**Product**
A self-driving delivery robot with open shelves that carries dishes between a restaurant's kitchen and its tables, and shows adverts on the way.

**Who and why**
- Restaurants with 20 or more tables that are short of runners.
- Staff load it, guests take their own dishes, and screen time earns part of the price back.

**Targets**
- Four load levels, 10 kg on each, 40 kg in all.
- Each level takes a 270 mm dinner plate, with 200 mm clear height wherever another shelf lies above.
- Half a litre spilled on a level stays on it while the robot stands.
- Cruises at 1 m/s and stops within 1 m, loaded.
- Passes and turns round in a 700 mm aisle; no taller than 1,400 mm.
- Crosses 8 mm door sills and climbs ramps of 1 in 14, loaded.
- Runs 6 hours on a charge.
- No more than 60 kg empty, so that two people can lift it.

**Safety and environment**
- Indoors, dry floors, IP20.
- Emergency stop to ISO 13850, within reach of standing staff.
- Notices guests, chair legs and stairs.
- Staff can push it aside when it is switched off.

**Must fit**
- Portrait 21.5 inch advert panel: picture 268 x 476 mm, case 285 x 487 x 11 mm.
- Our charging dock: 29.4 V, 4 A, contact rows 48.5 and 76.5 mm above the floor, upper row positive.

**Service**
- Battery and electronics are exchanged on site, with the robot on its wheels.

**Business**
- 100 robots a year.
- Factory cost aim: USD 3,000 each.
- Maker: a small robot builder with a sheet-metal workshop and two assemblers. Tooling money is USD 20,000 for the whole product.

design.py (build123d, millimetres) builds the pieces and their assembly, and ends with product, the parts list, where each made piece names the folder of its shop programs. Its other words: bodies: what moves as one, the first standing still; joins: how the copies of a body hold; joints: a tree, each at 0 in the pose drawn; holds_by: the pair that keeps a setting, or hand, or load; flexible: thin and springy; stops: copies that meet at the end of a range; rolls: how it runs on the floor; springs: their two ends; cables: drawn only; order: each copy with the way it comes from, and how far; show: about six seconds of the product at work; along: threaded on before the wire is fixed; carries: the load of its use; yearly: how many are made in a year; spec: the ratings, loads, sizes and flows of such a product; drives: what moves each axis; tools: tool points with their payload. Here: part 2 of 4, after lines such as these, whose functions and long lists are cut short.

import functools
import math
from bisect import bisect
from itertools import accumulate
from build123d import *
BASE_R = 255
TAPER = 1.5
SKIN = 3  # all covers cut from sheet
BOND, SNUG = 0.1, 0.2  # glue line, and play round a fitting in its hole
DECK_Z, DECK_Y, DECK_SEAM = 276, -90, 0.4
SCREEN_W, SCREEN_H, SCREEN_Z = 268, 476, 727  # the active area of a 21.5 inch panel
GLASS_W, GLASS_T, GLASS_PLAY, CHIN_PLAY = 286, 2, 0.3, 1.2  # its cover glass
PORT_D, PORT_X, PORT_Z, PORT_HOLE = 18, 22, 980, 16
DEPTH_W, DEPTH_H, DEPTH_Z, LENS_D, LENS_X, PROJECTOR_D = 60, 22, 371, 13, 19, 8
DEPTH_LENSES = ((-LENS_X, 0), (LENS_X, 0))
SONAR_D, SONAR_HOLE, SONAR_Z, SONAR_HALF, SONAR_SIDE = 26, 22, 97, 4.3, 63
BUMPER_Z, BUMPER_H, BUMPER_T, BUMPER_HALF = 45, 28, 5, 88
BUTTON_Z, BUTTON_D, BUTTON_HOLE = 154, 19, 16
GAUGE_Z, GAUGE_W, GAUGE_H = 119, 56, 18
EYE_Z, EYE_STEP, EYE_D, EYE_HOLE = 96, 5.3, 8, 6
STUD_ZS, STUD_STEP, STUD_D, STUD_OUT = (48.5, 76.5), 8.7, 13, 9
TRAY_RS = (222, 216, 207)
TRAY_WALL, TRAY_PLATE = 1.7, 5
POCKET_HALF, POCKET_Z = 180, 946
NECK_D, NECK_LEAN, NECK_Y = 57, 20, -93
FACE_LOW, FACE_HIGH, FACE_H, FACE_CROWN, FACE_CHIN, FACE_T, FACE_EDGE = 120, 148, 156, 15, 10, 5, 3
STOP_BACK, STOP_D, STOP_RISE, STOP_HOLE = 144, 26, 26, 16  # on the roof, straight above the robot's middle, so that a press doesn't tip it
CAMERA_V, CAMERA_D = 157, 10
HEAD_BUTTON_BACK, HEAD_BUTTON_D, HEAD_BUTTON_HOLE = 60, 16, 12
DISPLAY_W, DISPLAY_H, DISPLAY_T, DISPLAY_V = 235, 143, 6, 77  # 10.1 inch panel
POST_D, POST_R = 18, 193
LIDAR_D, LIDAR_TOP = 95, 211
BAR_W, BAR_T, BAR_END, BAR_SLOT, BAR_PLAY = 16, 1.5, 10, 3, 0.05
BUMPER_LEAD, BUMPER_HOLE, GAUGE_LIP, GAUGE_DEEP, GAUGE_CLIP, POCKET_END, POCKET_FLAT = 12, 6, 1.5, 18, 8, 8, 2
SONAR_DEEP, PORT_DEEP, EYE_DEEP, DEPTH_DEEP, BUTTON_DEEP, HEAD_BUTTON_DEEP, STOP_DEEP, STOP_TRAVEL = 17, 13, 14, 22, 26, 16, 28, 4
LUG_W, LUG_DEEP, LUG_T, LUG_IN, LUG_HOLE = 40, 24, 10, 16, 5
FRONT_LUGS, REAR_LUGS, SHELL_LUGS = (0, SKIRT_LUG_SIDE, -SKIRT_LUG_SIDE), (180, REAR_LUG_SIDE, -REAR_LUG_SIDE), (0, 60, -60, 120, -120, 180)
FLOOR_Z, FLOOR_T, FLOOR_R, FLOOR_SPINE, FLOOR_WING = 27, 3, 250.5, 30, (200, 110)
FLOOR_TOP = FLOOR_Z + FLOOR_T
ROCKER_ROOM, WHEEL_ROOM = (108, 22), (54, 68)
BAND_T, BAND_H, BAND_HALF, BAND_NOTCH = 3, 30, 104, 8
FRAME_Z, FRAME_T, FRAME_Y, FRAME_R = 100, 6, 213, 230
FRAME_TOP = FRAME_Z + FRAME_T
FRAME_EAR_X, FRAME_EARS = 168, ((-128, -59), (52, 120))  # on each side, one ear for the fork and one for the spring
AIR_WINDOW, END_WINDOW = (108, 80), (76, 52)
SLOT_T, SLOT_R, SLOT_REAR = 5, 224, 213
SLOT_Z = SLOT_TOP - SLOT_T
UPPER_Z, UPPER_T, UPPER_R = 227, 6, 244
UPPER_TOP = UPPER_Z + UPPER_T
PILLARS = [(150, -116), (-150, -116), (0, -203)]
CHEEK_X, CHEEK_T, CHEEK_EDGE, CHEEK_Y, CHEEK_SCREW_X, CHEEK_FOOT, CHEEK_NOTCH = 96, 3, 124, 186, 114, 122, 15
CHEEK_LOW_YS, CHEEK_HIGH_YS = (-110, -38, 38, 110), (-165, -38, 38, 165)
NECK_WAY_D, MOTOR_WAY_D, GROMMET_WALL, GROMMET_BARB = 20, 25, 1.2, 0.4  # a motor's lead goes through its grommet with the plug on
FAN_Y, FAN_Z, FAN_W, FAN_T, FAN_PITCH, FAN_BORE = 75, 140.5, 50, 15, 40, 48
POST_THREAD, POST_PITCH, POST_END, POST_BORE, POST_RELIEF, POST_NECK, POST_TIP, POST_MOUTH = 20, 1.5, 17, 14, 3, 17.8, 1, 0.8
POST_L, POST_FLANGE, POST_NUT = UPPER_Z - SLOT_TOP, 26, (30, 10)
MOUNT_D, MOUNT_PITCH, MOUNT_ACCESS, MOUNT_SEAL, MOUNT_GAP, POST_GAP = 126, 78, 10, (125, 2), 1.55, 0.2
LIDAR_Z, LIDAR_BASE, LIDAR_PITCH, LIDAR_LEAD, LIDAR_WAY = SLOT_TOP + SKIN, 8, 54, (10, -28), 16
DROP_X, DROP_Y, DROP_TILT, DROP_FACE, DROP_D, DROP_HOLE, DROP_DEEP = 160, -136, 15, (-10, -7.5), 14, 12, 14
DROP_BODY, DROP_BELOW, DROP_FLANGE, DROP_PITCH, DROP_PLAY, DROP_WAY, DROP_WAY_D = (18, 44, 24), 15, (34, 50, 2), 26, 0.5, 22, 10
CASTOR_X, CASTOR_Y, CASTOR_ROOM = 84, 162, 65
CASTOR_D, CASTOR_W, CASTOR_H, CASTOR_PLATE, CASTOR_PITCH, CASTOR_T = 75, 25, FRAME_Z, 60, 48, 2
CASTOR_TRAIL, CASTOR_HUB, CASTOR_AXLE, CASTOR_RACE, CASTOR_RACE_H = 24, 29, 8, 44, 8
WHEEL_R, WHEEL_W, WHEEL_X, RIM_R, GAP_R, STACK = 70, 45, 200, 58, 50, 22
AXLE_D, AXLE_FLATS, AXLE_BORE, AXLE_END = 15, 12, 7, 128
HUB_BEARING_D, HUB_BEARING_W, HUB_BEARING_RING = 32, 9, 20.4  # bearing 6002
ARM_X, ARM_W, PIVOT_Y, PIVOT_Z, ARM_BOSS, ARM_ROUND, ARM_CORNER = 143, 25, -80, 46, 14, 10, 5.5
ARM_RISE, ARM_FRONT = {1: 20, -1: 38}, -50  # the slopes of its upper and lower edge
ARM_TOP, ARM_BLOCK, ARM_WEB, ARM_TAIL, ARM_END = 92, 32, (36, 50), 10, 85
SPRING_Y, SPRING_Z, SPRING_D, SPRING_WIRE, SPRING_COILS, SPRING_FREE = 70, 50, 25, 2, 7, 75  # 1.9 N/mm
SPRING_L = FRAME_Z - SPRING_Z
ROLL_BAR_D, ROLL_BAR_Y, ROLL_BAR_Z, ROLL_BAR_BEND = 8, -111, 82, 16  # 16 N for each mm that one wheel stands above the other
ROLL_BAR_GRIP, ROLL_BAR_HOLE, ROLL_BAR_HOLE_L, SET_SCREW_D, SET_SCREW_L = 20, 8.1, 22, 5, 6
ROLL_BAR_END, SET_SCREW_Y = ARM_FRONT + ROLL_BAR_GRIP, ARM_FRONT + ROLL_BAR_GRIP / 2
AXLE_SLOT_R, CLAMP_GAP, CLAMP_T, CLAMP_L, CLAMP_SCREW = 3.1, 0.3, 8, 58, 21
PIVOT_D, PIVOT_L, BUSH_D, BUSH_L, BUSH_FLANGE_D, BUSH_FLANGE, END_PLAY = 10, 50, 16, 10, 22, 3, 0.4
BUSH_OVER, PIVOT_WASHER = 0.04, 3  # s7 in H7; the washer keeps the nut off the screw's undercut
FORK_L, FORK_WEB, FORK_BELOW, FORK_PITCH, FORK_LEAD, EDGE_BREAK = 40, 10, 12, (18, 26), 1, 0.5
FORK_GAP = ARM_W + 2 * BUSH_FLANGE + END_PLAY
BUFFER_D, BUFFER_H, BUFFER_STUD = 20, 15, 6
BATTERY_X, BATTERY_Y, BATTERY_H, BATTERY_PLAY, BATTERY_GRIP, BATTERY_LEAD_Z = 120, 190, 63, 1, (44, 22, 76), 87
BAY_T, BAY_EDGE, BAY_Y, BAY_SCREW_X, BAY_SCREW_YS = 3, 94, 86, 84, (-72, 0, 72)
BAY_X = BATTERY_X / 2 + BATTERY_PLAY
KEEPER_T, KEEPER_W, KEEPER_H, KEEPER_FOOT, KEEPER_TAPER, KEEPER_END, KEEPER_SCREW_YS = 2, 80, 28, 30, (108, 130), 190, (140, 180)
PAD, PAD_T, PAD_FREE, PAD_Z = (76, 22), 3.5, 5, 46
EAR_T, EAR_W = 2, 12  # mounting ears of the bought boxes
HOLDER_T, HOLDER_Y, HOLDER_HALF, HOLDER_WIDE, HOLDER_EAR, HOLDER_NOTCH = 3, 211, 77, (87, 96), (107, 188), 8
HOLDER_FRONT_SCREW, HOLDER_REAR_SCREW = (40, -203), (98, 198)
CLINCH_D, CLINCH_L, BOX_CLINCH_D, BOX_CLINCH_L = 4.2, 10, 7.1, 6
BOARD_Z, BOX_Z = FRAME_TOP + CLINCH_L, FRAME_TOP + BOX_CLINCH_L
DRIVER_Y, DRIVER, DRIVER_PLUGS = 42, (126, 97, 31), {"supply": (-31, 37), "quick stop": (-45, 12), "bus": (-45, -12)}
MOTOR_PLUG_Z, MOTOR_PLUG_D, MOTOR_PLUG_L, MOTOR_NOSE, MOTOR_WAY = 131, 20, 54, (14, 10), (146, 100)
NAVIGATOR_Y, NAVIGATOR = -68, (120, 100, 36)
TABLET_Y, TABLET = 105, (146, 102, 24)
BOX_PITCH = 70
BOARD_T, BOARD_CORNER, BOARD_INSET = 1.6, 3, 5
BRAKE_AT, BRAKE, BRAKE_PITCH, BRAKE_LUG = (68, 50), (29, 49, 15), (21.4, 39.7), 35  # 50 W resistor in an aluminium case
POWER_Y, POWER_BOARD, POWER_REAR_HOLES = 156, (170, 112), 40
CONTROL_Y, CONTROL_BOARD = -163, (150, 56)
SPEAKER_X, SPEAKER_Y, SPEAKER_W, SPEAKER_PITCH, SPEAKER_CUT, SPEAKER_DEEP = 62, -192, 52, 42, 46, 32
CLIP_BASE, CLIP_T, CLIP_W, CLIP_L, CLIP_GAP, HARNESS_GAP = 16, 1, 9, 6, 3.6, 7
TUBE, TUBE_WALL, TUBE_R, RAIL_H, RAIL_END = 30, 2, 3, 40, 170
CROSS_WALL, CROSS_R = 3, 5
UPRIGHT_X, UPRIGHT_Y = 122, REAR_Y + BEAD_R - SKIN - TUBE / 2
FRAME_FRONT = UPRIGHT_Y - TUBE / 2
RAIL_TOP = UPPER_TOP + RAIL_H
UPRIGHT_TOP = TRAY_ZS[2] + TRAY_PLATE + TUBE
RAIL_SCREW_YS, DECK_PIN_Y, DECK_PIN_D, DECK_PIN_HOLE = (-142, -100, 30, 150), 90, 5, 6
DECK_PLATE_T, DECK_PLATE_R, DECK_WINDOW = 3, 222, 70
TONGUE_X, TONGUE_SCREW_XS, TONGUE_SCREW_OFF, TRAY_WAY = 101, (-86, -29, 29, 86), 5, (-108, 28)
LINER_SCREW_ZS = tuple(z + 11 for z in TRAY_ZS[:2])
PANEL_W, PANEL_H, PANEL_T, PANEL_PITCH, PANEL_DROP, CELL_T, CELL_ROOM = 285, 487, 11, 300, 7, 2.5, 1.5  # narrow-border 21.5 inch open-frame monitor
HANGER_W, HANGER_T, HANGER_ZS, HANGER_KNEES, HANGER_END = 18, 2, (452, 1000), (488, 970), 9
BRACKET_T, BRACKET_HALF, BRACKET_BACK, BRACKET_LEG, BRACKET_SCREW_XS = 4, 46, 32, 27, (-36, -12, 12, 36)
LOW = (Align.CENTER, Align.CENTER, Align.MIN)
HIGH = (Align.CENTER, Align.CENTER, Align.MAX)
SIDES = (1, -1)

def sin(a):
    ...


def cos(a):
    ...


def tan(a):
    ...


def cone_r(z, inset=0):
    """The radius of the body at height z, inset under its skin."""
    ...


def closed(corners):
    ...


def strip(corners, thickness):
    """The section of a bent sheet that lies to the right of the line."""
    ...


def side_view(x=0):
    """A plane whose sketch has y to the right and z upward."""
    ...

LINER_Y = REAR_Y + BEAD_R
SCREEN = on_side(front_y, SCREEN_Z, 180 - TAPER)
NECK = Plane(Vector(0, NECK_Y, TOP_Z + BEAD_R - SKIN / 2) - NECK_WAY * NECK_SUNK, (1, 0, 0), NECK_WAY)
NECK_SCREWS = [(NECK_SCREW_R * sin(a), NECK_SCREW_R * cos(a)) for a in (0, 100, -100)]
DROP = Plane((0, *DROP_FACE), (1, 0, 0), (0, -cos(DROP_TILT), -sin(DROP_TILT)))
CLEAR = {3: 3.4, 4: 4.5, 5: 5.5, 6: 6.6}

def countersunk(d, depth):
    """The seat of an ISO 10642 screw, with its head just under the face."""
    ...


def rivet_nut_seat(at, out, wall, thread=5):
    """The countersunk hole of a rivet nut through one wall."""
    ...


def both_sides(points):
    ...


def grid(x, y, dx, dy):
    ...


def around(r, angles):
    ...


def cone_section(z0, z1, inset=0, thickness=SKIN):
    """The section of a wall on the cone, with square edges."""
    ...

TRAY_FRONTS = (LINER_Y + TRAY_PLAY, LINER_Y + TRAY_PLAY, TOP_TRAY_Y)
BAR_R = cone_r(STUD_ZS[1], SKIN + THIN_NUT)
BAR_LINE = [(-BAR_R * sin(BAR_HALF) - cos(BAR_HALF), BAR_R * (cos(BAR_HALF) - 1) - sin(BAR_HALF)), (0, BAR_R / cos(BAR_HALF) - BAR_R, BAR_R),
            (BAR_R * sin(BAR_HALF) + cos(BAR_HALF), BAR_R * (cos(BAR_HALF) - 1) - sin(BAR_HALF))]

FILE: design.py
def make_charging_bar():
    """Links the three studs of one pole, between two nuts on each; its outer holes are slots, as the studs lean together"""
    with BuildPart() as bar:
        with BuildSketch(Plane.XZ):
            add(strip(BAR_LINE, BAR_T))
        extrude(amount=BAR_W / 2, both=True)
        for k in (-1, 0, 1):
            with BuildSketch(Plane(Location((BAR_R * sin(k * STUD_STEP), 0, BAR_R * (cos(k * STUD_STEP) - 1)), (0, k * STUD_STEP, 0)))):
                Circle(CLEAR[6] / 2)
                if k:
                    with Locations((-k * BAR_SLOT / 2, 0)):
                        SlotCenterToCenter(BAR_SLOT, CLEAR[6])
        extrude(amount=3 * BAR_T, both=True, mode=Mode.SUBTRACT)
    return bar.part


# ---------------------------------------------------------------- chassis

def box_holes(y, size):
    return grid(0, y, size[0] + EAR_W, BOX_PITCH)


def board_holes(y, size):
    return grid(0, y, size[0] - 2 * BOARD_INSET, size[1] - 2 * BOARD_INSET)


POSTS = around(POST_R, (0, 90, 180, 270))
CASTORS = grid(0, 0, 2 * CASTOR_X, 2 * CASTOR_Y)
CASTOR_SCREWS = [p for x, y in CASTORS for p in grid(x, y, CASTOR_PITCH, CASTOR_PITCH)]
FORK_SCREWS = both_sides(grid(ARM_X, PIVOT_Y, *FORK_PITCH))
AXLES, SPRINGS = both_sides([(ARM_X, 0)]), both_sides([(ARM_X, SPRING_Y)])
CHEEK_LOW_SCREWS = both_sides([(CHEEK_SCREW_X, y) for y in CHEEK_LOW_YS])
CHEEK_HIGH_SCREWS = both_sides([(CHEEK_SCREW_X, y) for y in CHEEK_HIGH_YS])
BAY_SCREWS = both_sides([(BAY_SCREW_X, y) for y in BAY_SCREW_YS])
MOTOR_WAYS = both_sides([MOTOR_WAY])
KEEPER_SCREWS = [(0, way * y) for way in SIDES for y in KEEPER_SCREW_YS]
HOLDER_SCREWS = both_sides([HOLDER_FRONT_SCREW, HOLDER_REAR_SCREW])
BOX_SCREWS = box_holes(DRIVER_Y, DRIVER) + box_holes(NAVIGATOR_Y, NAVIGATOR)
CONTROL_HOLES = board_holes(0, CONTROL_BOARD)
POWER_HOLES = [(x if y < 0 else math.copysign(POWER_REAR_HOLES, x), y) for x, y in board_holes(0, POWER_BOARD)]
BOARD_SEATS = [*((x, y + POWER_Y) for x, y in POWER_HOLES), *((x, y + CONTROL_Y) for x, y in CONTROL_HOLES)]
LIDAR_SCREWS, MOUNT_SCREWS = grid(0, 0, LIDAR_PITCH, LIDAR_PITCH), grid(0, 0, MOUNT_PITCH, MOUNT_PITCH)
SKIRT_SCREWS = around(cone_r(FLOOR_Z, SKIN) - LUG_IN - BOND, FRONT_LUGS)
REAR_SKIRT_SCREWS = around(cone_r(FLOOR_TOP + LUG_T, SKIN) - LUG_IN - BOND, REAR_LUGS)
SHELL_SCREWS = around(cone_r(UPPER_TOP + LUG_T, SKIN) - LUG_IN - BOND, SHELL_LUGS)
BRAKE_HOLES = [(side * BRAKE_PITCH[0] / 2, side * BRAKE_PITCH[1] / 2) for side in SIDES]
BRAKE_SCREWS = [(BRAKE_AT[0] + x, BRAKE_AT[1] - y) for x, y in BRAKE_HOLES]
RAIL_SCREWS = both_sides([(UPRIGHT_X, y) for y in RAIL_SCREW_YS])
DECK_PINS = both_sides([(UPRIGHT_X, DECK_PIN_Y)])
SPEAKERS = both_sides([(SPEAKER_X, SPEAKER_Y)])
SPEAKER_SCREWS = [p for x, y in SPEAKERS for p in grid(x, y, SPEAKER_PITCH, SPEAKER_PITCH)]
TABLET_SCREWS = box_holes(TABLET_Y, TABLET)
DROPS = both_sides([(DROP_X, DROP_Y)])
DROP_SCREWS = [(x + side * DROP_PITCH / 2, y) for x, y in DROPS for side in SIDES]


def mirrored(half):
    """The corners of a symmetric outline, from those of its left half."""
    return [*half, *((-x, y) for x, y in half[::-1])]


def make_floor_plate():
    """Whole in front, where it backs the bumper; open behind, under the rockers' tails."""
    inner, outer, far = WHEEL_X - WHEEL_ROOM[0] / 2, WHEEL_X + WHEEL_ROOM[0] / 2, 2 * FLOOR_R
    half = [(far, -far), (far, FLOOR_WING[1]), FLOOR_WING, (FLOOR_WING[0], WHEEL_ROOM[1]), (outer, WHEEL_ROOM[1]), (outer, -WHEEL_ROOM[1]), (inner, -WHEEL_ROOM[1]),
            (inner, ROCKER_ROOM[1]), ROCKER_ROOM, (ROCKER_ROOM[0], CASTOR_Y), (FLOOR_SPINE, CASTOR_Y), (FLOOR_SPINE, far)]
    with BuildPart() as plate:
        with BuildSketch() as outline:
            Polygon(*mirrored(half), align=None)
            Circle(FLOOR_R, mode=Mode.INTERSECT)
            with Locations(*both_sides([(CASTOR_X, CASTOR_Y)])):
                Circle(CASTOR_ROOM, mode=Mode.SUBTRACT)
            fillet([v for v in outline.vertices() if abs(v.Y) > 1], 3)
            with Locations(*[(x, y + LUG_IN) for x, y in REAR_SKIRT_SCREWS]):  # the rear skirt's bolts slide in here
                SlotCenterToCenter(2 * LUG_IN, CLEAR[4], rotation=90, mode=Mode.SUBTRACT)
            for points, d in ((both_sides([(CASTOR_X, -CASTOR_Y)]), 2 * CASTOR_ROOM), (PILLARS, CLEAR[5]), (AXLES, 6), (KEEPER_SCREWS, 4)):
                with Locations(*points):
                    Circle(d / 2, mode=Mode.SUBTRACT)
        extrude(amount=FLOOR_T)
        add([rivet_nut_seat((x, y, 0), (0, 0, -1), FLOOR_T) for x, y in SKIRT_SCREWS], mode=Mode.SUBTRACT)
    return plate.part


def make_bumper_band():
    """Welded on the rim of the floor plate, just behind the skirt: it takes a blow on the bumper."""
    with BuildPart() as band:
        with BuildSketch(Plane.XZ.rotated((0, 0, -90 - BAND_HALF))):
            with Locations((FLOOR_R, 0)):
                Rectangle(BAND_T, BAND_H, align=(Align.MAX, Align.MIN))
        revolve(axis=Axis.Z, revolution_arc=2 * BAND_HALF)
        with BuildSketch(Plane.XZ.rotated((0, 0, BUMPER_LEAD))):  # notch for the bumper's lead
            with Locations((0, BAND_H)):
                SlotCenterToCenter(2 * (FLOOR_TOP + BAND_H - BUMPER_Z), BAND_NOTCH, rotation=90)
        extrude(amount=BASE_R, mode=Mode.SUBTRACT)
    return band.part


BAY_H = FRAME_Z - FLOOR_TOP
BAY_LINE = [(0, 0), (0, BAY_H, 2 * BAY_T), (BAY_EDGE - BAY_X, BAY_H)]


def make_battery_rail():
    """Welded on the floor plate along its outer side; it guides the battery, and ties that plate to the frame."""
    with BuildPart() as rail:
        with BuildSketch(Plane.XZ):
            add(strip(BAY_LINE, BAY_T))
        extrude(amount=BAY_Y, both=True)
        add([rivet_nut_seat((BAY_SCREW_X - BAY_X, y, BAY_H), (0, 0, 1), BAY_T) for y in BAY_SCREW_YS], mode=Mode.SUBTRACT)
    return rail.part


def make_frame_plate():
    """Carries all four castors; each rocker swings up between the two ears of its side."""
    ears = [corner for front, rear in FRAME_EARS for corner in ((CHEEK_EDGE, front), (FRAME_EAR_X, front), (FRAME_EAR_X, rear), (CHEEK_EDGE, rear))]
    with BuildPart() as plate:
        with BuildSketch() as outline:
            Polygon(*mirrored([(CHEEK_EDGE, -FRAME_Y), *ears, (CHEEK_EDGE, FRAME_Y)]), align=None)
            Circle(FRAME_R, mode=Mode.INTERSECT)
            with Locations((0, DRIVER_Y), (0, NAVIGATOR_Y)):
                Rectangle(*AIR_WINDOW, mode=Mode.SUBTRACT)
            with Locations((0, CASTOR_Y), (0, -CASTOR_Y)):
                Rectangle(*END_WINDOW, mode=Mode.SUBTRACT)
            fillet(outline.vertices(), 5)
            holes = ((CASTOR_SCREWS + SPRINGS, 6), (FORK_SCREWS, CLEAR[6]), (CHEEK_LOW_SCREWS + BAY_SCREWS, CLEAR[5]), (PILLARS, 5), (HOLDER_SCREWS, 4), (MOTOR_WAYS, MOTOR_WAY_D))
            for points, d in holes:
                with Locations(*points):
                    Circle(d / 2, mode=Mode.SUBTRACT)
        extrude(amount=FRAME_T)
    return plate.part


CHEEK_H = SLOT_Z - FRAME_TOP
CHEEK_LINE = [(CHEEK_EDGE - CHEEK_X, 0), (0, 0, 2 * CHEEK_T), (0, CHEEK_H, 2 * CHEEK_T), (CHEEK_EDGE - CHEEK_X, CHEEK_H)]


def make_cheek():
    """One of the two channels between frame plate and slot plate; its ends are cut away over the castors' screws. One window is for the fan, one for a motor's plug."""
    with BuildPart() as cheek:
        with BuildSketch(Plane.XZ):
            add(strip(CHEEK_LINE, CHEEK_T))
        extrude(amount=CHEEK_Y, both=True)
        with BuildSketch(side_view()):
            with Locations(*both_sides([(FAN_Y, FAN_Z - FRAME_TOP)])):
                Circle(FAN_BORE / 2 - 2.5)
                with GridLocations(FAN_PITCH, FAN_PITCH, 2, 2):
                    Circle(CLEAR[4] / 2)
            with Locations(*both_sides([(CHEEK_Y, 0)])):
                RectangleRounded(2 * (CHEEK_Y - CHEEK_FOOT), 2 * CHEEK_NOTCH, 5)
        extrude(amount=CHEEK_EDGE - CHEEK_X, mode=Mode.SUBTRACT)
        for ys, z, out in ((CHEEK_LOW_YS, 0, -1), (CHEEK_HIGH_YS, CHEEK_H, 1)):
            add([rivet_nut_seat((CHEEK_SCREW_X - CHEEK_X, y, z), (0, 0, out), CHEEK_T) for y in ys], mode=Mode.SUBTRACT)
    return cheek.part


def make_slot_plate():
    with BuildPart() as plate:
        with BuildSketch():
            Circle(SLOT_R)
            with Locations((0, SLOT_REAR)):
                Rectangle(2 * SLOT_R, SLOT_R, align=(Align.CENTER, Align.MIN), mode=Mode.SUBTRACT)
            for points, d in ((POSTS, POST_THREAD + 0.5), ([LIDAR_LEAD], LIDAR_WAY), (MOUNT_SCREWS + BRAKE_SCREWS, 3)):
                with Locations(*points):
                    Circle(d / 2, mode=Mode.SUBTRACT)
        extrude(amount=SLOT_T)
        with Locations(*[(x, y, SLOT_T) for x, y in CHEEK_HIGH_SCREWS]):
            add(countersunk(5, SLOT_T), mode=Mode.SUBTRACT)
    return plate.part


def make_lidar_mount():
    """Lies flush in the skirt cover and is screwed on from above; with the lidar on it, it leaves through the slot."""
    with BuildPart() as mount:
        with BuildSketch():
            Circle(MOUNT_D / 2)
            with Locations(LIDAR_LEAD):
                Circle(LIDAR_WAY / 2, mode=Mode.SUBTRACT)
        extrude(amount=SKIN)
        with Locations(*[(x, y, SKIN) for x, y in MOUNT_SCREWS], *[Location((x, y, 0), (180, 0, 0)) for x, y in LIDAR_SCREWS]):
            add(countersunk(3, SKIN), mode=Mode.SUBTRACT)
    return mount.part


def make_upper_plate():
    with BuildPart() as plate:
        with BuildSketch():
            Circle(UPPER_R)
            holes = ((POSTS, POST_THREAD + 0.5), (RAIL_SCREWS, CLEAR[5]), (SHELL_SCREWS, CLEAR[4]), (SPEAKERS, SPEAKER_CUT),
                     (SPEAKER_SCREWS + DROP_SCREWS, 3), (TABLET_SCREWS, 4), (MOUNT_SCREWS, MOUNT_ACCESS))
            for points, d in holes:
                with Locations(*points):
                    Circle(d / 2, mode=Mode.SUBTRACT)
            with Locations(*DROPS):
                RectangleRounded(DROP_BODY[0] + 2 * DROP_PLAY, DROP_BODY[1] + 2 * DROP_PLAY, 1.5, mode=Mode.SUBTRACT)
        extrude(amount=UPPER_T)
    return plate.part


def make_drop_sensor_holder():
    """Hangs in a window of the upper plate, behind the shell's lower edge; the sensor's lead leaves upward."""
    with BuildPart() as holder:
        with Locations((0, 0, -DROP_BELOW)):
            Box(*DROP_BODY, align=LOW)
        split(bisect_by=DROP, keep=Keep.BOTTOM)
        fillet(holder.edges().filter_by(Axis.Z), 1.5)
        with BuildSketch():
            RectangleRounded(*DROP_FLANGE[:2], 4)
            with GridLocations(DROP_PITCH, 1, 2, 1):
                Circle(CLEAR[3] / 2, mode=Mode.SUBTRACT)
        extrude(amount=DROP_FLANGE[2])
        with Locations(DROP):
            Cylinder(DROP_HOLE / 2 + SNUG, DROP_WAY + DROP_WAY_D / 2, align=HIGH, mode=Mode.SUBTRACT)
        with Locations(DROP.offset(-DROP_WAY).origin):
            Cylinder(DROP_WAY_D / 2, DROP_BODY[2], align=LOW, mode=Mode.SUBTRACT)
    return holder.part


def make_post():
    """Hollow, so that finished leads cross the lidar slot unseen, plugs and all; both ends M20 x 1.5."""
    end = [(POST_D / 2, -SKIN), (POST_FLANGE / 2, -SKIN), (POST_FLANGE / 2, 0), (POST_NECK / 2, 0), (POST_NECK / 2, POST_RELIEF), (POST_THREAD / 2, POST_RELIEF),
           (POST_THREAD / 2, POST_END - POST_TIP), (POST_THREAD / 2 - POST_TIP, POST_END),
           (POST_BORE / 2 + POST_MOUTH, POST_END), (POST_BORE / 2, POST_END - POST_MOUTH)]
    with BuildPart() as post:
        with BuildSketch(Plane.XZ):
            Polygon(*[(r, POST_L + z) for r, z in end], *[(r, -z) for r, z in end[::-1]], align=None)
        revolve(axis=Axis.Z)
    return post.part


KEEPER_Y = BATTERY_Y / 2 + PAD_T
KEEPER_LINE = [(KEEPER_Y + KEEPER_T, KEEPER_H), (KEEPER_Y + KEEPER_T, KEEPER_T, KEEPER_T), (KEEPER_END, KEEPER_T)]


def make_battery_keeper():
    """One at each end of the battery presses a pad on it; the rear one has thumb screws."""
    with BuildPart() as keeper:
        with BuildSketch(side_view()):
            add(strip(KEEPER_LINE, KEEPER_T))
        extrude(amount=KEEPER_W / 2, both=True)
        with BuildSketch() as outline:
            Polygon(*mirrored([(KEEPER_W / 2, 0), (KEEPER_W / 2, KEEPER_TAPER[0]), (KEEPER_FOOT / 2, KEEPER_TAPER[1]), (KEEPER_FOOT / 2, KEEPER_END)]), align=None)
            fillet(outline.vertices(), 4)
            with Locations(*[(0, y) for y in KEEPER_SCREW_YS]):
                Circle(CLEAR[4] / 2, mode=Mode.SUBTRACT)
        extrude(amount=KEEPER_H, mode=Mode.INTERSECT)
    return keeper.part


def make_battery_pad():
    with BuildPart() as pad:
        with BuildSketch():
            RectangleRounded(*PAD, 3)
        extrude(amount=PAD_FREE)
    return pad.part


def make_board_holder():
    """A drawer that carries both boards, the motor driver and the navigation computer. It slides on the frame plate, between the heads of the bay's screws."""
    half = [(HOLDER_HALF, -HOLDER_Y), (HOLDER_HALF, HOLDER_WIDE[1]), HOLDER_WIDE, (HOLDER_WIDE[0], HOLDER_EAR[1]), HOLDER_EAR, (HOLDER_EAR[0], HOLDER_Y)]
    with BuildPart() as holder:
        with BuildSketch() as outline:
            Polygon(*mirrored(half), align=None)
            with Locations((0, DRIVER_Y), (0, NAVIGATOR_Y)):
                Rectangle(*AIR_WINDOW, mode=Mode.SUBTRACT)
            fillet(outline.vertices(), 4)
            with Locations((0, -HOLDER_Y)):  # the notch takes the front pillar's stud
                SlotCenterToCenter(2 * (HOLDER_Y + PILLARS[2][1]), HOLDER_NOTCH, rotation=90, mode=Mode.SUBTRACT)
            tips = [(x, y) for x, y in CASTOR_SCREWS if abs(x) < HOLDER_HALF]  # clear of the castor screws
            for points, d in ((BOARD_SEATS, CLINCH_D), (BOX_SCREWS, BOX_CLINCH_D), (HOLDER_SCREWS, CLEAR[4]), (tips, HOLDER_NOTCH)):
                with Locations(*points):
                    Circle(d / 2, mode=Mode.SUBTRACT)
        extrude(amount=HOLDER_T)
    return holder.part


def arm_edge(way, y):
    """The point at y on the edge that rises from the pivot's boss: the upper one, or with way -1 the lower."""
    return y, PIVOT_Z + way * ARM_BOSS / cos(ARM_RISE[way]) + (y - PIVOT_Y) * tan(ARM_RISE[way])


ARM_SEAT, AXLE_SLOT, TAIL_Z = WHEEL_R - AXLE_FLATS / 2 + CLAMP_GAP, AXLE_D / 2 + 0.1, SPRING_Z - ARM_TAIL
ARM_KNEE = PIVOT_Y + (ARM_SEAT - arm_edge(-1, PIVOT_Y)[1]) / tan(ARM_RISE[-1])
SLOT_LINE = [(-AXLE_SLOT, ARM_SEAT, 0.5), (-AXLE_SLOT, WHEEL_R + AXLE_FLATS / 2, AXLE_SLOT_R), (AXLE_SLOT, WHEEL_R + AXLE_FLATS / 2, AXLE_SLOT_R), (AXLE_SLOT, ARM_SEAT, 0.5)]
ARM_LINE = [(CLAMP_SCREW, ARM_SEAT), (ARM_WEB[0], ARM_SEAT, ARM_CORNER), (ARM_WEB[0], TAIL_Z, ARM_CORNER), (ARM_END, TAIL_Z, 2), (ARM_END, SPRING_Z, 2),
            (ARM_WEB[1], SPRING_Z, ARM_CORNER), (ARM_WEB[1], WHEEL_R, ARM_ROUND), (ARM_BLOCK, ARM_TOP, ARM_ROUND), (ARM_FRONT, ARM_TOP, 2), (*arm_edge(1, ARM_FRONT), ARM_CORNER),
            *((*arm_edge(way, PIVOT_Y - ARM_BOSS), ARM_BOSS) for way in SIDES), (ARM_KNEE, ARM_SEAT, ARM_CORNER), (-CLAMP_SCREW, ARM_SEAT)]


def make_rocker_arm():
    """From the front: the pivot, the socket of the anti-roll bar, the slot for the flats of the motor's axle, and the tail on which the spring stands."""
    with BuildPart() as arm:
        with BuildSketch(side_view()):
            add(closed([*ARM_LINE[:-1], *SLOT_LINE, (AXLE_SLOT + 2, ARM_SEAT)]))
            with Locations((PIVOT_Y, PIVOT_Z)):
                Circle(BUSH_D / 2, mode=Mode.SUBTRACT)
        extrude(amount=ARM_W / 2, both=True)
        chamfer([e for e in arm.edges().filter_by(GeomType.CIRCLE) if abs(e.radius - BUSH_D / 2) < 1e-3], EDGE_BREAK)
        with Locations((0, CLAMP_SCREW), (0, -CLAMP_SCREW)):
            Hole(CLEAR[6] / 2)
        with Locations((0, SPRING_Y)):
            Hole(3)
        with Locations(Plane((0, ARM_FRONT, ROLL_BAR_Z), z_dir=(0, -1, 0))):
            CounterSinkHole(ROLL_BAR_HOLE / 2, ROLL_BAR_HOLE / 2 + EDGE_BREAK, ROLL_BAR_HOLE_L, 90)
        with Locations((0, SET_SCREW_Y, ARM_TOP)):
            Hole(SET_SCREW_D / 2, ARM_TOP - ROLL_BAR_Z)
    return arm.part


def make_anti_roll_bar():
    """Its legs stick in the two rockers, each under a set screw; it twists when one rises above the other."""
    with BuildPart() as bar:
        with BuildLine() as path:
            FilletPolyline(*mirrored([(ARM_X, ROLL_BAR_END), (ARM_X, ROLL_BAR_Y)]), radius=ROLL_BAR_BEND)
        with BuildSketch(Plane((ARM_X, ROLL_BAR_END, 0), z_dir=(0, -1, 0))):
            Circle(ROLL_BAR_D / 2)
        sweep(path=path.line)
        chamfer(bar.edges().group_by(Axis.Y)[-1], EDGE_BREAK)
    return bar.part


def make_wheel_spring():
    """Each end lies round a buffer, one on the rocker's tail and one under the frame; the two meet at the end of the wheel's rise."""
    with BuildPart() as spring:
        with BuildSketch():
            Circle(SPRING_D / 2)
            Circle(SPRING_D / 2 - SPRING_WIRE, mode=Mode.SUBTRACT)
        extrude(amount=SPRING_L)
    return spring.part


def make_axle_clamp():
    """Its two screws draw it onto the lower flat of the axle; a gap to the arm stays open, so that it grips."""
    with BuildPart() as clamp:
        with BuildSketch():
            RectangleRounded(ARM_W, CLAMP_L, 3)
            with Locations((0, CLAMP_SCREW), (0, -CLAMP_SCREW)):
                Circle(3, mode=Mode.SUBTRACT)
        extrude(amount=CLAMP_T)
    return clamp.part


FORK_TOP = FRAME_Z - PIVOT_Z


def make_pivot_fork():
    """Hangs under the frame plate; the shoulder screw passes both ears."""
    with BuildPart() as fork:
        with Locations((0, 0, FORK_TOP)):
            Box(PIVOT_L, FORK_L, FORK_TOP + FORK_BELOW, align=HIGH)
            with GridLocations(*FORK_PITCH, 2, 2):
                Hole(3)
        with Locations((0, 0, FORK_TOP - FORK_WEB)):
            Box(FORK_GAP, FORK_L, FORK_TOP + FORK_BELOW, align=HIGH, mode=Mode.SUBTRACT)
        chamfer(fork.edges().filter_by(Axis.Y).group_by(Axis.Z)[0].sort_by(Axis.X)[1:3], FORK_LEAD)
        Cylinder(PIVOT_D / 2, PIVOT_L, rotation=(0, 90, 0), mode=Mode.SUBTRACT)
    return fork.part

def board(size, holes):
    with BuildPart() as pcb:
        with BuildSketch():
            RectangleRounded(*size, BOARD_CORNER)
            with Locations(*holes):
                Circle(1.6, mode=Mode.SUBTRACT)
        extrude(amount=BOARD_T)
    return pcb.part


def make_power_board():
    return board(POWER_BOARD, POWER_HOLES)


def make_control_board():
    return board(CONTROL_BOARD, CONTROL_HOLES)


# ---------------------------------------------------------------- column frame

CROSS_L = 2 * UPRIGHT_X - TUBE
UPRIGHT_L = UPRIGHT_TOP - RAIL_TOP
RAIL_L = RAIL_END - FRAME_FRONT


def tube_section(w, h, wall=TUBE_WALL, r=TUBE_R):
    with BuildSketch() as section:
        RectangleRounded(w, h, r)
        RectangleRounded(w - 2 * wall, h - 2 * wall, r - wall, mode=Mode.SUBTRACT)
    return section.sketch


def make_foot_rail():
    with BuildPart() as rail:
        with BuildSketch(Plane.XZ):
            add(tube_section(TUBE, RAIL_H))
        extrude(amount=-RAIL_L)
        add([rivet_nut_seat((0, y - FRAME_FRONT, -RAIL_H / 2), (0, 0, -1), TUBE_WALL) for y in RAIL_SCREW_YS], mode=Mode.SUBTRACT)
        with Locations((0, DECK_PIN_Y - FRAME_FRONT, RAIL_H / 2)):
            Hole(DECK_PIN_HOLE / 2, 2 * TUBE_WALL)
    return rail.part


def make_upright():
    with BuildPart() as upright:
        with BuildSketch():
            add(tube_section(TUBE, TUBE))
        extrude(amount=UPRIGHT_L)
        add([rivet_nut_seat((0, TUBE / 2, z - RAIL_TOP), (0, 1, 0), TUBE_WALL, 3) for z in LINER_SCREW_ZS], mode=Mode.SUBTRACT)
        add([rivet_nut_seat((0, -TUBE / 2, z - RAIL_TOP), (0, -1, 0), TUBE_WALL) for z in HANGER_ZS], mode=Mode.SUBTRACT)
    return upright.part


def cross_member(up):
    with BuildPart() as member:
        with BuildSketch(side_view()):
            add(tube_section(TUBE, TUBE, CROSS_WALL, CROSS_R))
        extrude(amount=CROSS_L / 2, both=True)
        add([rivet_nut_seat((x, -up * TONGUE_SCREW_OFF, up * TUBE / 2), (0, 0, up), CROSS_WALL) for x in TONGUE_SCREW_XS], mode=Mode.SUBTRACT)
        if up < 0:
            add([rivet_nut_seat((x, -TUBE / 2, 0), (0, -1, 0), CROSS_WALL) for x in BRACKET_SCREW_XS], mode=Mode.SUBTRACT)
    return member.part


def make_cross_member():
    return cross_member(1)


def make_top_cross_member():
    return cross_member(-1)


def make_deck_plate():
    """Bonded under the deck; the two lie on the rails, on two pins, and lift off to open the ring."""
    with BuildPart() as plate:
        with BuildSketch() as outline:
            Circle(DECK_PLATE_R)
            with Locations((0, DECK_Y + 4)):
                Rectangle(4 * BASE_R, BASE_R, align=(Align.CENTER, Align.MAX), mode=Mode.SUBTRACT)
            fillet(outline.vertices().group_by(Axis.Y)[0], 15)
            with Locations((0, 55)), GridLocations(DECK_WINDOW + 25, DECK_WINDOW + 20, 2, 3):
                RectangleRounded(DECK_WINDOW, DECK_WINDOW - 10, 10, mode=Mode.SUBTRACT)
            with Locations(*DECK_PINS):
                Circle(DECK_PIN_D / 2, mode=Mode.SUBTRACT)
        extrude(amount=DECK_PLATE_T)
    return plate.part


def tongue_screws(level):
    return [(x, UPRIGHT_Y + TONGUE_SCREW_OFF * (1 if level == 2 else -1)) for x in TONGUE_SCREW_XS]


def tray_plate(level):
    """The tray's underside; its tongue passes through the liner and is screwed to a cross member."""
    front = TRAY_FRONTS[level]
    with BuildPart() as plate:
        with BuildSketch() as outline:
            Circle(TRAY_RS[level] - TRAY_WALL - 1)
            with Locations((0, front)):
                Rectangle(4 * BASE_R, BASE_R, align=(Align.CENTER, Align.MAX), mode=Mode.SUBTRACT)
            with Locations((0, FRAME_FRONT)):
                Rectangle(2 * TONGUE_X, -FRAME_FRONT, align=(Align.CENTER, Align.MIN))
            if level == 2:  # roof of the hollow under the tray, and the way for the head's cables
                Polygon((-TONGUE_X, LINER_Y), (TONGUE_X, LINER_Y), (POCKET_HALF, front - 25), (POCKET_HALF, 0), (-POCKET_HALF, 0), (-POCKET_HALF, front - 25), align=None)
                with Locations((0, TRAY_WAY[0])):
                    Circle(TRAY_WAY[1] / 2, mode=Mode.SUBTRACT)
            fillet(outline.vertices().group_by(Axis.Y)[0], 4)
            with Locations(*tongue_screws(level)):
                Circle(CLEAR[5] / 2, mode=Mode.SUBTRACT)
        extrude(amount=TRAY_PLATE)
    return plate.part


def make_lower_tray_plate():
    return tray_plate(0)


def make_middle_tray_plate():
    return tray_plate(1)


def make_top_tray_plate():
    return tray_plate(2)


PANEL_BACK = SCREEN.offset(-SKIN - BOND - PANEL_T)
PANEL_SCREWS = grid(0, 0, 2 * UPRIGHT_X, PANEL_PITCH)


def panel_back_y(z):
    return PANEL_BACK.origin.Y + (z - PANEL_BACK.origin.Z) * tan(TAPER)


HANGER_Y = FRAME_FRONT - HANGER_T
HANGER_LINE = [(HANGER_Y, HANGER_ZS[0] - HANGER_END), (HANGER_Y, HANGER_KNEES[0] + panel_back_y(HANGER_KNEES[0]) - HANGER_Y, HANGER_T),
               *((panel_back_y(z), z, 2 * HANGER_T) for z in HANGER_KNEES),
               (HANGER_Y, HANGER_KNEES[1] + 2.5 * (HANGER_Y - panel_back_y(HANGER_KNEES[1])), HANGER_T), (HANGER_Y, HANGER_ZS[1] + HANGER_END)]


def make_screen_hanger():
    with BuildPart() as hanger:
        with BuildSketch(side_view()):
            add(strip(HANGER_LINE, HANGER_T))
        extrude(amount=HANGER_W / 2, both=True)
        with BuildSketch(Plane.XZ.offset(-HANGER_Y)):
            with Locations(*[(0, z) for z in HANGER_ZS]):
                Circle(CLEAR[5] / 2)
        with BuildSketch(PANEL_BACK):
            with GridLocations(1, PANEL_PITCH, 1, 2):
                Circle(CLEAR[4] / 2)
        extrude(amount=2 * HANGER_T, both=True, mode=Mode.SUBTRACT)
    return hanger.part


BRACKET_Y, BRACKET_TOP = FRAME_FRONT - BRACKET_T, UPRIGHT_TOP + BRACKET_T
BRACKET_SCREWS = [(x, UPRIGHT_TOP - TUBE / 2) for x in BRACKET_SCREW_XS]
BRACKET_END = NECK.from_local_coords((0, BRACKET_BACK, 0))
BRACKET_LINE = [(BRACKET_Y, UPRIGHT_TOP - BRACKET_LEG), (BRACKET_Y, BRACKET_TOP, 2 * BRACKET_T),
                (NECK.origin.Y - (BRACKET_TOP - NECK.origin.Z) / tan(NECK_LEAN), BRACKET_TOP, 2 * BRACKET_T), (BRACKET_END.Y, BRACKET_END.Z)]


def make_neck_bracket():
    """Hooks over the top cross member, and is screwed to it from the front."""
    with BuildPart() as bracket:
        with BuildSketch(side_view()):
            add(strip(BRACKET_LINE, BRACKET_T))
        extrude(amount=BRACKET_HALF, both=True)
        with BuildSketch(Plane.XZ.offset(-BRACKET_Y)):
            with Locations(*BRACKET_SCREWS):
                Circle(CLEAR[5] / 2)
        with BuildSketch(NECK):
            Circle(NECK_WAY_D / 2)
            with Locations(*NECK_SCREWS):
                Circle(CLEAR[6] / 2)
        extrude(amount=-BRACKET_T, mode=Mode.SUBTRACT)
    return bracket.part


# ---------------------------------------------------------------- bought units

def turned(*outline):
    """A round part from its half section (r, z)."""
    with BuildPart() as part:
        with BuildSketch(Plane.XZ):
            Polygon(*outline, align=None)
        revolve(axis=Axis.Z)
    return part.part


def ring(inner, outer, z0, z1):
    return turned((inner / 2, z0), (outer / 2, z0), (outer / 2, z1), (inner / 2, z1))


# Hub motor: its axis is z, outward, from the middle of the tyre
HUB_HALF = WHEEL_W / 2
HUB_BEARING_ZS = (-HUB_HALF, HUB_HALF - HUB_BEARING_W - 2)


def stator_slots():
    with BuildSketch() as slots:
        with PolarLocations(GAP_R - 8, 27):
            Trapezoid(6.5, 13, 83, rotation=90)
    return slots.sketch


def make_hub_motor_winding():
    """The coils in the slots, and their heads on both sides."""
    with BuildPart() as winding:
        extrude(stator_slots(), amount=STACK / 2, both=True)
        for side in SIDES:
            add(ring(2 * GAP_R - 30, 2 * GAP_R - 2, side * STACK / 2, side * (STACK / 2 + 4)))
    return winding.part


def make_hub_motor_stator():
    """The hollow axle with its two flats, and the stack of 27 teeth."""
    inner_end = AXLE_END - WHEEL_X
    with BuildPart() as stator:
        with Locations((0, 0, inner_end)):
            Cylinder(AXLE_D / 2, HUB_HALF - 2.5 - inner_end, align=LOW)
            Cylinder(AXLE_BORE / 2, -inner_end - STACK / 2, align=LOW, mode=Mode.SUBTRACT)
            with GridLocations(1, AXLE_FLATS + AXLE_D, 1, 2):
                Box(AXLE_D, AXLE_D, ARM_X + ARM_W / 2 + 0.2 - AXLE_END, align=LOW, mode=Mode.SUBTRACT)
        with BuildSketch():
            Circle(GAP_R)
            add(stator_slots(), mode=Mode.SUBTRACT)
            Circle(GAP_R - 19, mode=Mode.SUBTRACT)
        extrude(amount=STACK / 2, both=True)
        Cylinder(GAP_R - 19, 4)
        Cylinder(HUB_BEARING_RING / 2, 2 * HUB_BEARING_ZS[1])
    return stator.part


def make_hub_motor_rotor():
    """Rim and side covers, with the ring of 30 magnets."""
    inner, seat = HUB_HALF - 4, HUB_BEARING_D / 2
    low, high = HUB_BEARING_ZS[0] + HUB_BEARING_W, HUB_BEARING_ZS[1]
    return turned((seat, -HUB_HALF), (RIM_R, -HUB_HALF), (RIM_R, HUB_HALF), (0, HUB_HALF), (0, HUB_HALF - 2), (seat, HUB_HALF - 2), (seat, high), (seat + 4, high),
                  (seat + 4, inner), (RIM_R - 4, inner), (RIM_R - 4, STACK / 2), (GAP_R + 0.6, STACK / 2), (GAP_R + 0.6, -STACK / 2), (RIM_R - 4, -STACK / 2),
                  (RIM_R - 4, -inner), (seat + 4, -inner), (seat + 4, low), (seat, low))


def make_tyre():
    with BuildPart() as tyre:
        add(ring(2 * RIM_R, 2 * WHEEL_R, -HUB_HALF, HUB_HALF))
        fillet(tyre.edges().filter_by(GeomType.CIRCLE).group_by(SortBy.RADIUS)[-1], 6)
        for z in (-8, 8):  # tread grooves
            add(ring(2 * WHEEL_R - 3, 2 * WHEEL_R + 2, z - 1, z + 1), mode=Mode.SUBTRACT)
    return tyre.part


def make_hub_bearing_inner_ring():
    return ring(AXLE_D, HUB_BEARING_RING, 0, HUB_BEARING_W)


def make_hub_bearing_outer_ring():
    return ring(HUB_BEARING_RING + 0.2, HUB_BEARING_D, 0, HUB_BEARING_W)


def make_hub_motor_encoder():
    """The board of the 1,024 line encoder and the three Hall sensors, on the stator's web."""
    return ring(HUB_BEARING_RING + 4, 2 * GAP_R - 42, -6, -2)


def make_castor_plate():
    floor = 2 * CASTOR_T + CASTOR_RACE_H
    with BuildPart() as plate:
        with BuildSketch():
            RectangleRounded(CASTOR_PLATE, CASTOR_PLATE, 5)
            with GridLocations(CASTOR_PITCH, CASTOR_PITCH, 2, 2):
                Circle(3.2, mode=Mode.SUBTRACT)
        extrude(amount=-CASTOR_T)
        add(turned((0, -CASTOR_T), (14.4, -CASTOR_T), (18.4, -5.6), (4, -5.6), (4, -floor - 0.2), (5.8, -floor - 0.2), (3.6, -floor - 2), (0, -floor - 2)))  # upper race and king pin
    return plate.part


def make_castor_fork():
    top, axle = -CASTOR_T - CASTOR_RACE_H, CASTOR_D / 2 - CASTOR_H
    with BuildPart() as fork:
        with BuildSketch(Plane.YZ):  # a crown and two legs
            with Locations((0, top - CASTOR_H)):
                RectangleRounded(CASTOR_HUB + 2 * CASTOR_T, 2 * CASTOR_H, 2.5 * CASTOR_T)
                RectangleRounded(CASTOR_HUB, 2 * CASTOR_H - 2 * CASTOR_T, 1.5 * CASTOR_T, mode=Mode.SUBTRACT)
        extrude(amount=2 * CASTOR_D, both=True)
        with BuildSketch(Plane.XZ):
            with Locations((-CASTOR_TRAIL, axle)):
                Circle(1.3 * CASTOR_AXLE)
            with Locations((0, top - CASTOR_RACE_H / 2)):
                Rectangle(CASTOR_RACE, CASTOR_RACE_H)
            make_hull()
        extrude(amount=CASTOR_D, both=True, mode=Mode.INTERSECT)
        with Locations((0, 0, top)):  # lower race
            Cone(CASTOR_RACE / 2, 18.4, CASTOR_RACE_H / 2, align=LOW)
            Cylinder(4.1, 3 * CASTOR_RACE_H, mode=Mode.SUBTRACT)
        with Locations(Location((-CASTOR_TRAIL, 0, axle), (90, 0, 0))):
            Cylinder(CASTOR_AXLE / 2, CASTOR_HUB + 2 * CASTOR_T)
        for side in SIDES:  # riveted ends of the axle
            with BuildSketch(Plane((-CASTOR_TRAIL, side * (CASTOR_HUB / 2 + CASTOR_T), axle), (1, 0, 0), (0, side, 0))):
                Circle(0.8 * CASTOR_AXLE)
            extrude(amount=CASTOR_T, taper=30)
    return fork.part


def make_castor_wheel():
    with BuildPart() as wheel:
        with Locations(Location((-CASTOR_TRAIL, 0, CASTOR_D / 2 - CASTOR_H), (90, 0, 0))):
            Cylinder(CASTOR_D / 2, CASTOR_W)
            fillet(wheel.edges().filter_by(GeomType.CIRCLE), 3)
            for side in SIDES:
                add(ring(15, 0.7 * CASTOR_D, side * 4, side * CASTOR_W), mode=Mode.SUBTRACT)
            Cylinder(7.5, CASTOR_HUB - 0.4)
            Cylinder(CASTOR_AXLE / 2 + 0.1, 2 * CASTOR_HUB, mode=Mode.SUBTRACT)
    return wheel.part


def make_pivot_bush():
    r, bore, deep = (BUSH_D + BUSH_OVER) / 2, PIVOT_D / 2 + 0.02, BUSH_FLANGE - BUSH_L
    return turned((bore, BUSH_FLANGE), (bore, deep), (r - 0.4, deep), (r, deep + 0.4), (r, 0), (BUSH_FLANGE_D / 2, 0), (BUSH_FLANGE_D / 2, BUSH_FLANGE))


def make_pivot_screw():
    r = PIVOT_D / 2 - 0.01
    with BuildPart() as screw:
        add(turned((0, -13), (3.4, -13), (4, -12.4), (4, -2.8), (3.1, -2.8), (3.1, 0), (r - 0.3, 0), (r, 0.3), (r, PIVOT_L), (8, PIVOT_L), (8, PIVOT_L + 7), (0, PIVOT_L + 7)))
        add(hexagon(5, PIVOT_L + 2.8, PIVOT_L + 7), mode=Mode.SUBTRACT)
    return screw.part


def make_stop_buffer():
    r = BUFFER_D / 2
    return turned((0, -BUFFER_STUD), (3, -BUFFER_STUD), (3, 0), (r, 0), (r, BUFFER_H), (0, BUFFER_H))


def make_battery():
    """A flat pack, with a handle on its rear end."""
    wide, reach, z = BATTERY_GRIP
    with BuildPart() as pack:
        with BuildSketch():
            RectangleRounded(BATTERY_X, BATTERY_Y, 8)
        extrude(amount=BATTERY_H)
        fillet(pack.edges().group_by(Axis.Z)[-1], 3)
        with BuildSketch(Plane.XY.offset(z - FLOOR_TOP)):
            with Locations((0, BATTERY_Y / 2)):
                RectangleRounded(wide, 2 * reach, 8)
                RectangleRounded(wide - 6, 2 * reach - 6, 5, mode=Mode.SUBTRACT)
        extrude(amount=6, both=True)
    return pack.part


def eared_box(size, fins=0):
    """A bought box with a mounting ear at each end."""
    w, deep, h = size
    with BuildPart() as box:
        with BuildSketch():
            RectangleRounded(w + 2 * EAR_W, deep, 3)
            with Locations(*box_holes(0, size)):
                Circle(CLEAR[4] / 2, mode=Mode.SUBTRACT)
        extrude(amount=EAR_T)
        Box(w, deep, h, align=LOW)
        if fins:
            with Locations((0, 0, h)), GridLocations(w / (fins + 1), 1, fins, 1):
                Box(w / (fins + 1) / 2, deep, 4, align=HIGH, mode=Mode.SUBTRACT)
    return box.part


def make_motor_driver():
    with BuildPart() as driver:
        add(eared_box(DRIVER))
        for side in SIDES:  # the motors' sockets face the windows of the cheeks
            with Locations(Plane((side * DRIVER[0] / 2, FAN_Y - DRIVER_Y, MOTOR_PLUG_Z - BOX_Z), z_dir=(side, 0, 0))):
                Cylinder(MOTOR_NOSE[0] / 2, MOTOR_NOSE[1] + 1, align=HIGH, mode=Mode.SUBTRACT)
        with Locations(*[(x, y, DRIVER[2]) for x, y in DRIVER_PLUGS.values()]):
            Box(20, 10, 4, align=LOW)
    return driver.part


def make_motor_plug():
    """On the end of a motor's lead; its sleeve stands out of the cheek, where a hand pulls it."""
    r, nose, deep = MOTOR_PLUG_D / 2, MOTOR_NOSE[0] / 2, MOTOR_NOSE[1]
    return turned((0, -deep), (nose - 0.5, -deep), (nose, 0.5 - deep), (nose, 0), (r, 0), (r, MOTOR_PLUG_L - 6), (5, MOTOR_PLUG_L), (0, MOTOR_PLUG_L))


def make_navigation_computer():
    return eared_box(NAVIGATOR, 12)


def make_android_computer():
    return eared_box(TABLET, 14)


def make_fan_frame():
    with BuildPart() as frame:
        with BuildSketch():
            RectangleRounded(FAN_W, FAN_W, 4)
            Circle(FAN_BORE / 2, mode=Mode.SUBTRACT)
            with GridLocations(FAN_PITCH, FAN_PITCH, 2, 2):
                Circle(2.15, mode=Mode.SUBTRACT)
        extrude(amount=FAN_T)
        with BuildSketch():
            Circle(12.5)
            with PolarLocations(18, 3):
                Rectangle(13, 3)
        extrude(amount=2.4)
    return frame.part


def make_fan_rotor():
    with BuildPart() as rotor:
        with Locations((0, 0, 2.4)):
            Cylinder(12.5, FAN_T - 3.4, align=LOW)
        with Locations((0, 0, 8.5)), PolarLocations(17, 7):
            Box(11, 11, 1, rotation=(40, 0, 0))
    return rotor.part


def make_lidar_base():
    with BuildPart() as base:
        Cylinder(LIDAR_D / 2, LIDAR_BASE, align=LOW)
        with Locations(*LIDAR_SCREWS):
            Cylinder(1.5, 7, align=LOW, mode=Mode.SUBTRACT)
    return base.part


def make_lidar_window():
    r, top = LIDAR_D / 2, LIDAR_TOP - LIDAR_Z
    return turned((0, LIDAR_BASE), (r, LIDAR_BASE), (r, top - 14), (r - 11, top), (0, top))


def flush_fitting(face, proud, barrel, deep):
    """A round sensor with a rim that seats on the cover."""
    with BuildPart() as fitting:
        Cylinder(face / 2, proud, align=LOW)
        fillet(fitting.edges().group_by(Axis.Z)[-1], min(1, proud / 2))
        Cylinder(barrel / 2, deep, align=HIGH)
    return fitting.part


def make_ultrasonic_sensor():
    return flush_fitting(SONAR_D, 4, SONAR_HOLE, SONAR_DEEP)


def make_upper_ultrasonic_sensor():
    return flush_fitting(PORT_D, 2, PORT_HOLE, PORT_DEEP)


def make_drop_sensor():
    return flush_fitting(DROP_D, 1.5, DROP_HOLE, DROP_DEEP)


def make_dock_receiver():
    with BuildPart() as eye:
        add(flush_fitting(EYE_D, 2, EYE_HOLE, EYE_DEEP))
        with Locations((0, 0, 1)):
            Sphere(2)
    return eye.part


def make_bumper_switch():
    """A rubber safety edge round the front half, with its contact strip inside."""
    with BuildPart() as bumper:
        with BuildSketch(Plane.XZ.rotated((0, 0, -90 - BUMPER_HALF))) as section:
            add(cone_section(BUMPER_Z - BUMPER_H / 2, BUMPER_Z + BUMPER_H / 2, -0.1, -BUMPER_T + 0.1))
        revolve(axis=Axis.Z, revolution_arc=2 * BUMPER_HALF)
        fillet([e for e in bumper.edges().filter_by(GeomType.LINE) if e.length < BUMPER_T], 6)
        outer = bumper.faces().filter_by(GeomType.CONE).sort_by(SortBy.AREA)[-1]
        fillet(outer.edges(), 1.5)
    return bumper.part


def make_battery_gauge():
    """A panel meter; a spring arm above and one below catch behind the skirt."""
    wall, catch = GAUGE_H / 2 - GAUGE_LIP, -SKIN - 0.15
    with BuildPart() as gauge:
        with BuildSketch():
            RectangleRounded(GAUGE_W, GAUGE_H, 1)
        extrude(amount=2)
        Box(GAUGE_W - 2 * GAUGE_LIP, 2 * wall, GAUGE_DEEP, align=HIGH)
        with Locations(*[(0, side * wall, -1) for side in SIDES]):
            Box(GAUGE_CLIP + 2, 4.4, GAUGE_DEEP - 3, align=HIGH, mode=Mode.SUBTRACT)
        with BuildSketch(side_view()):
            Polygon((wall - 1, -GAUGE_DEEP), (wall, -GAUGE_DEEP), (wall, catch - 4), (wall + SNUG + 0.5, catch), (wall, catch), (wall, -2), (wall - 1, -2), align=None)
            mirror(about=Plane.YZ)
        extrude(amount=GAUGE_CLIP / 2, both=True)
    return gauge.part


def push_button(head, barrel, deep):
    with BuildPart() as button:
        add(flush_fitting(head, 2.5, barrel, deep))
        add(ring(head - 6, head - 5, 1.5, 3), mode=Mode.SUBTRACT)
    return button.part


def make_power_button():
    return push_button(BUTTON_D, BUTTON_HOLE, BUTTON_DEEP)


def make_head_button():
    return push_button(HEAD_BUTTON_D, HEAD_BUTTON_HOLE, HEAD_BUTTON_DEEP)


def make_stop_button_body():
    return turned((0, -STOP_DEEP), (STOP_HOLE / 2 - 0.3, -STOP_DEEP), (STOP_HOLE / 2 - 0.3, -11), (STOP_HOLE / 2, -11), (STOP_HOLE / 2, 0), (9.5, 0), (9.5, 2), (5.5, 3), (5.5, 9),
                  (4.1, 9), (4.1, -STOP_TRAVEL), (0, -STOP_TRAVEL))


def make_stop_button_head():
    r = STOP_D / 2
    with BuildPart() as head:
        add(turned((0, 0), (4, 0), (4, 9 + STOP_TRAVEL), (7, 9 + STOP_TRAVEL), (r, STOP_RISE - 9), (r, STOP_RISE), (0, STOP_RISE)))
        fillet(head.edges().group_by(Axis.Z)[-1], 2)
    return head.part


CELL_TOP = PANEL_T + BOND + SKIN - GLASS_T


def make_screen():
    """The steel case of the monitor, with a spacer under the glass at each side; z looks out of its face, from its back."""
    with BuildPart() as panel:
        with BuildSketch():
            RectangleRounded(PANEL_W, PANEL_H, 2)
        extrude(amount=PANEL_T)
        Box(PANEL_W, SCREEN_H, CELL_TOP, align=LOW)
        with Locations((0, 0, CELL_TOP)):
            Box(SCREEN_W + 2 * CELL_ROOM, SCREEN_H + 2 * CELL_ROOM, CELL_T, align=HIGH, mode=Mode.SUBTRACT)
        with Locations(*PANEL_SCREWS):
            Cylinder(2, 6, align=LOW, mode=Mode.SUBTRACT)
        with Locations((0, -120)):  # its driver board
            Box(120, 80, 8, align=HIGH)
    return panel.part


def make_screen_cell():
    with BuildPart() as cell:
        Box(SCREEN_W, SCREEN_H, CELL_T, align=HIGH)
    return cell.part


def make_screen_glass():
    with BuildPart() as glass:
        Box(GLASS_W, SCREEN_H, GLASS_T, align=LOW)
    return glass.part


def make_face_display():
    with BuildPart() as display:
        with BuildSketch():
            RectangleRounded(DISPLAY_W, DISPLAY_H, 3)
        extrude(amount=-DISPLAY_T)
        with Locations((0, 25, -DISPLAY_T)):  # its driver board
            Box(70, 45, 6, align=HIGH)
    return display.part


def make_face_camera():
    r = CAMERA_D / 2 - 0.05
    return turned((0, -8), (r + 1.5, -8), (r + 1.5, 0), (r, 0), (r, FACE_T), (r - 1.5, FACE_T), (2, FACE_T - 1.5), (0, FACE_T - 1))


def make_depth_camera():
    with BuildPart() as camera:
        with BuildSketch(Plane.XY.offset(1)):
            SlotOverall(DEPTH_W, DEPTH_H)
        extrude(amount=-1 - SKIN - BOND)
        with BuildSketch(Plane.XY.offset(-SKIN - BOND)):
            RectangleRounded(DEPTH_W + 14, DEPTH_H + 10, 6)
        extrude(amount=SKIN + BOND - DEPTH_DEEP)
        with Locations(*DEPTH_LENSES):
            Cylinder(LENS_D / 2, 4, mode=Mode.SUBTRACT)
        Cylinder(PROJECTOR_D / 2, 4, mode=Mode.SUBTRACT)
    return camera.part


def rimmed_lens(d):
    r = d / 2
    return turned((0, -2), (r, -2), (r, 1.5), (r - 1.5, 1.5), (r - 2, 0.5), (0, 1.2))


def make_depth_camera_lens():
    return rimmed_lens(LENS_D)


def make_depth_camera_projector():
    return rimmed_lens(PROJECTOR_D)


def make_speaker():
    """Sounds toward -z."""
    with BuildPart() as speaker:
        with BuildSketch():
            RectangleRounded(SPEAKER_W, SPEAKER_W, 5)
            with GridLocations(SPEAKER_PITCH, SPEAKER_PITCH, 2, 2):
                Circle(CLEAR[3] / 2, mode=Mode.SUBTRACT)
        extrude(amount=2)
        add(turned((0, 2), (24, 2), (16, 18), (20, 18), (20, SPEAKER_DEEP), (0, SPEAKER_DEEP)))
        add(turned((0, 0), (22, 0), (7, 10), (0, 8)), mode=Mode.SUBTRACT)
    return speaker.part


def make_antenna():
    with BuildPart() as antenna:
        Box(20, 80, 1, align=LOW)
        with Locations((0, -36, 1)):
            Box(6, 8, 2, align=LOW)
    return antenna.part


def make_brake_resistor():
    """Its long side lies along y, with a solder lug at each end."""
    w, long, h = BRAKE
    with BuildPart() as resistor:
        Box(h, long, h, align=LOW)
        chamfer(resistor.edges().filter_by(Axis.Y).group_by(Axis.Z)[-1], 3)
        with BuildSketch():
            Rectangle(w, long)
            with Locations(*BRAKE_HOLES):
                Circle(1.6, mode=Mode.SUBTRACT)
        extrude(amount=EAR_T)
        with Locations((0, 0, h / 2)):
            Box(3, 2 * BRAKE_LUG, 1)
    return resistor.part


def snap_bushing(hole, sheet):
    """Guards the cables from the edge of the hole; its four fingers catch behind the sheet."""
    r, bore, catch = hole / 2, hole / 2 - GROMMET_WALL, -sheet - 0.1
    with BuildPart() as grommet:
        add(turned((bore + 0.5, 1.5), (bore, 1), (bore, catch - 4), (r - 0.5, catch - 4), (r + GROMMET_BARB, catch), (r - 0.05, catch), (r - 0.05, 0), (r + 1.5, 0), (r + 1.5, 1.5)))
        with PolarLocations(r, 4):
            Box(6, 2, 4 * sheet, align=HIGH, mode=Mode.SUBTRACT)
    return grommet.part


def make_grommet():
    return snap_bushing(MOTOR_WAY_D, FRAME_T)


def make_neck_grommet():
    return snap_bushing(NECK_WAY_D, BRACKET_T)


def adhesive_clip(gap):
    """A base with a sprung arm over the leads, which run along x."""
    y, top = CLIP_W / 2 + CLIP_T, gap + 2 * CLIP_T
    with BuildPart() as clip:
        with BuildSketch():
            RectangleRounded(CLIP_BASE, CLIP_BASE, 2)
        extrude(amount=CLIP_T)
        with BuildSketch(side_view()):
            add(strip([(-y, CLIP_T), (-y, top, 1.5), (y, top, 1.5), (y, 2.5 * CLIP_T)], CLIP_T))
        extrude(amount=CLIP_L / 2, both=True)
    return clip.part


def make_cable_clip():
    return adhesive_clip(CLIP_GAP)


def make_harness_clip():
    return adhesive_clip(HARNESS_GAP)


def make_hole_plug():
    r = MOUNT_ACCESS / 2
    return turned((0, 0.5 - UPPER_T), (r - 0.5, 0.5 - UPPER_T), (r + 0.2, 2 - UPPER_T), (r + 0.2, 0), (r + 2.5, 0), (r + 2.5, 2), (0, 2))


def make_mount_seal():
    with BuildPart() as seal:
        Torus(sum(MOUNT_SEAL) / 2, MOUNT_SEAL[1] / 2)
    return seal.part
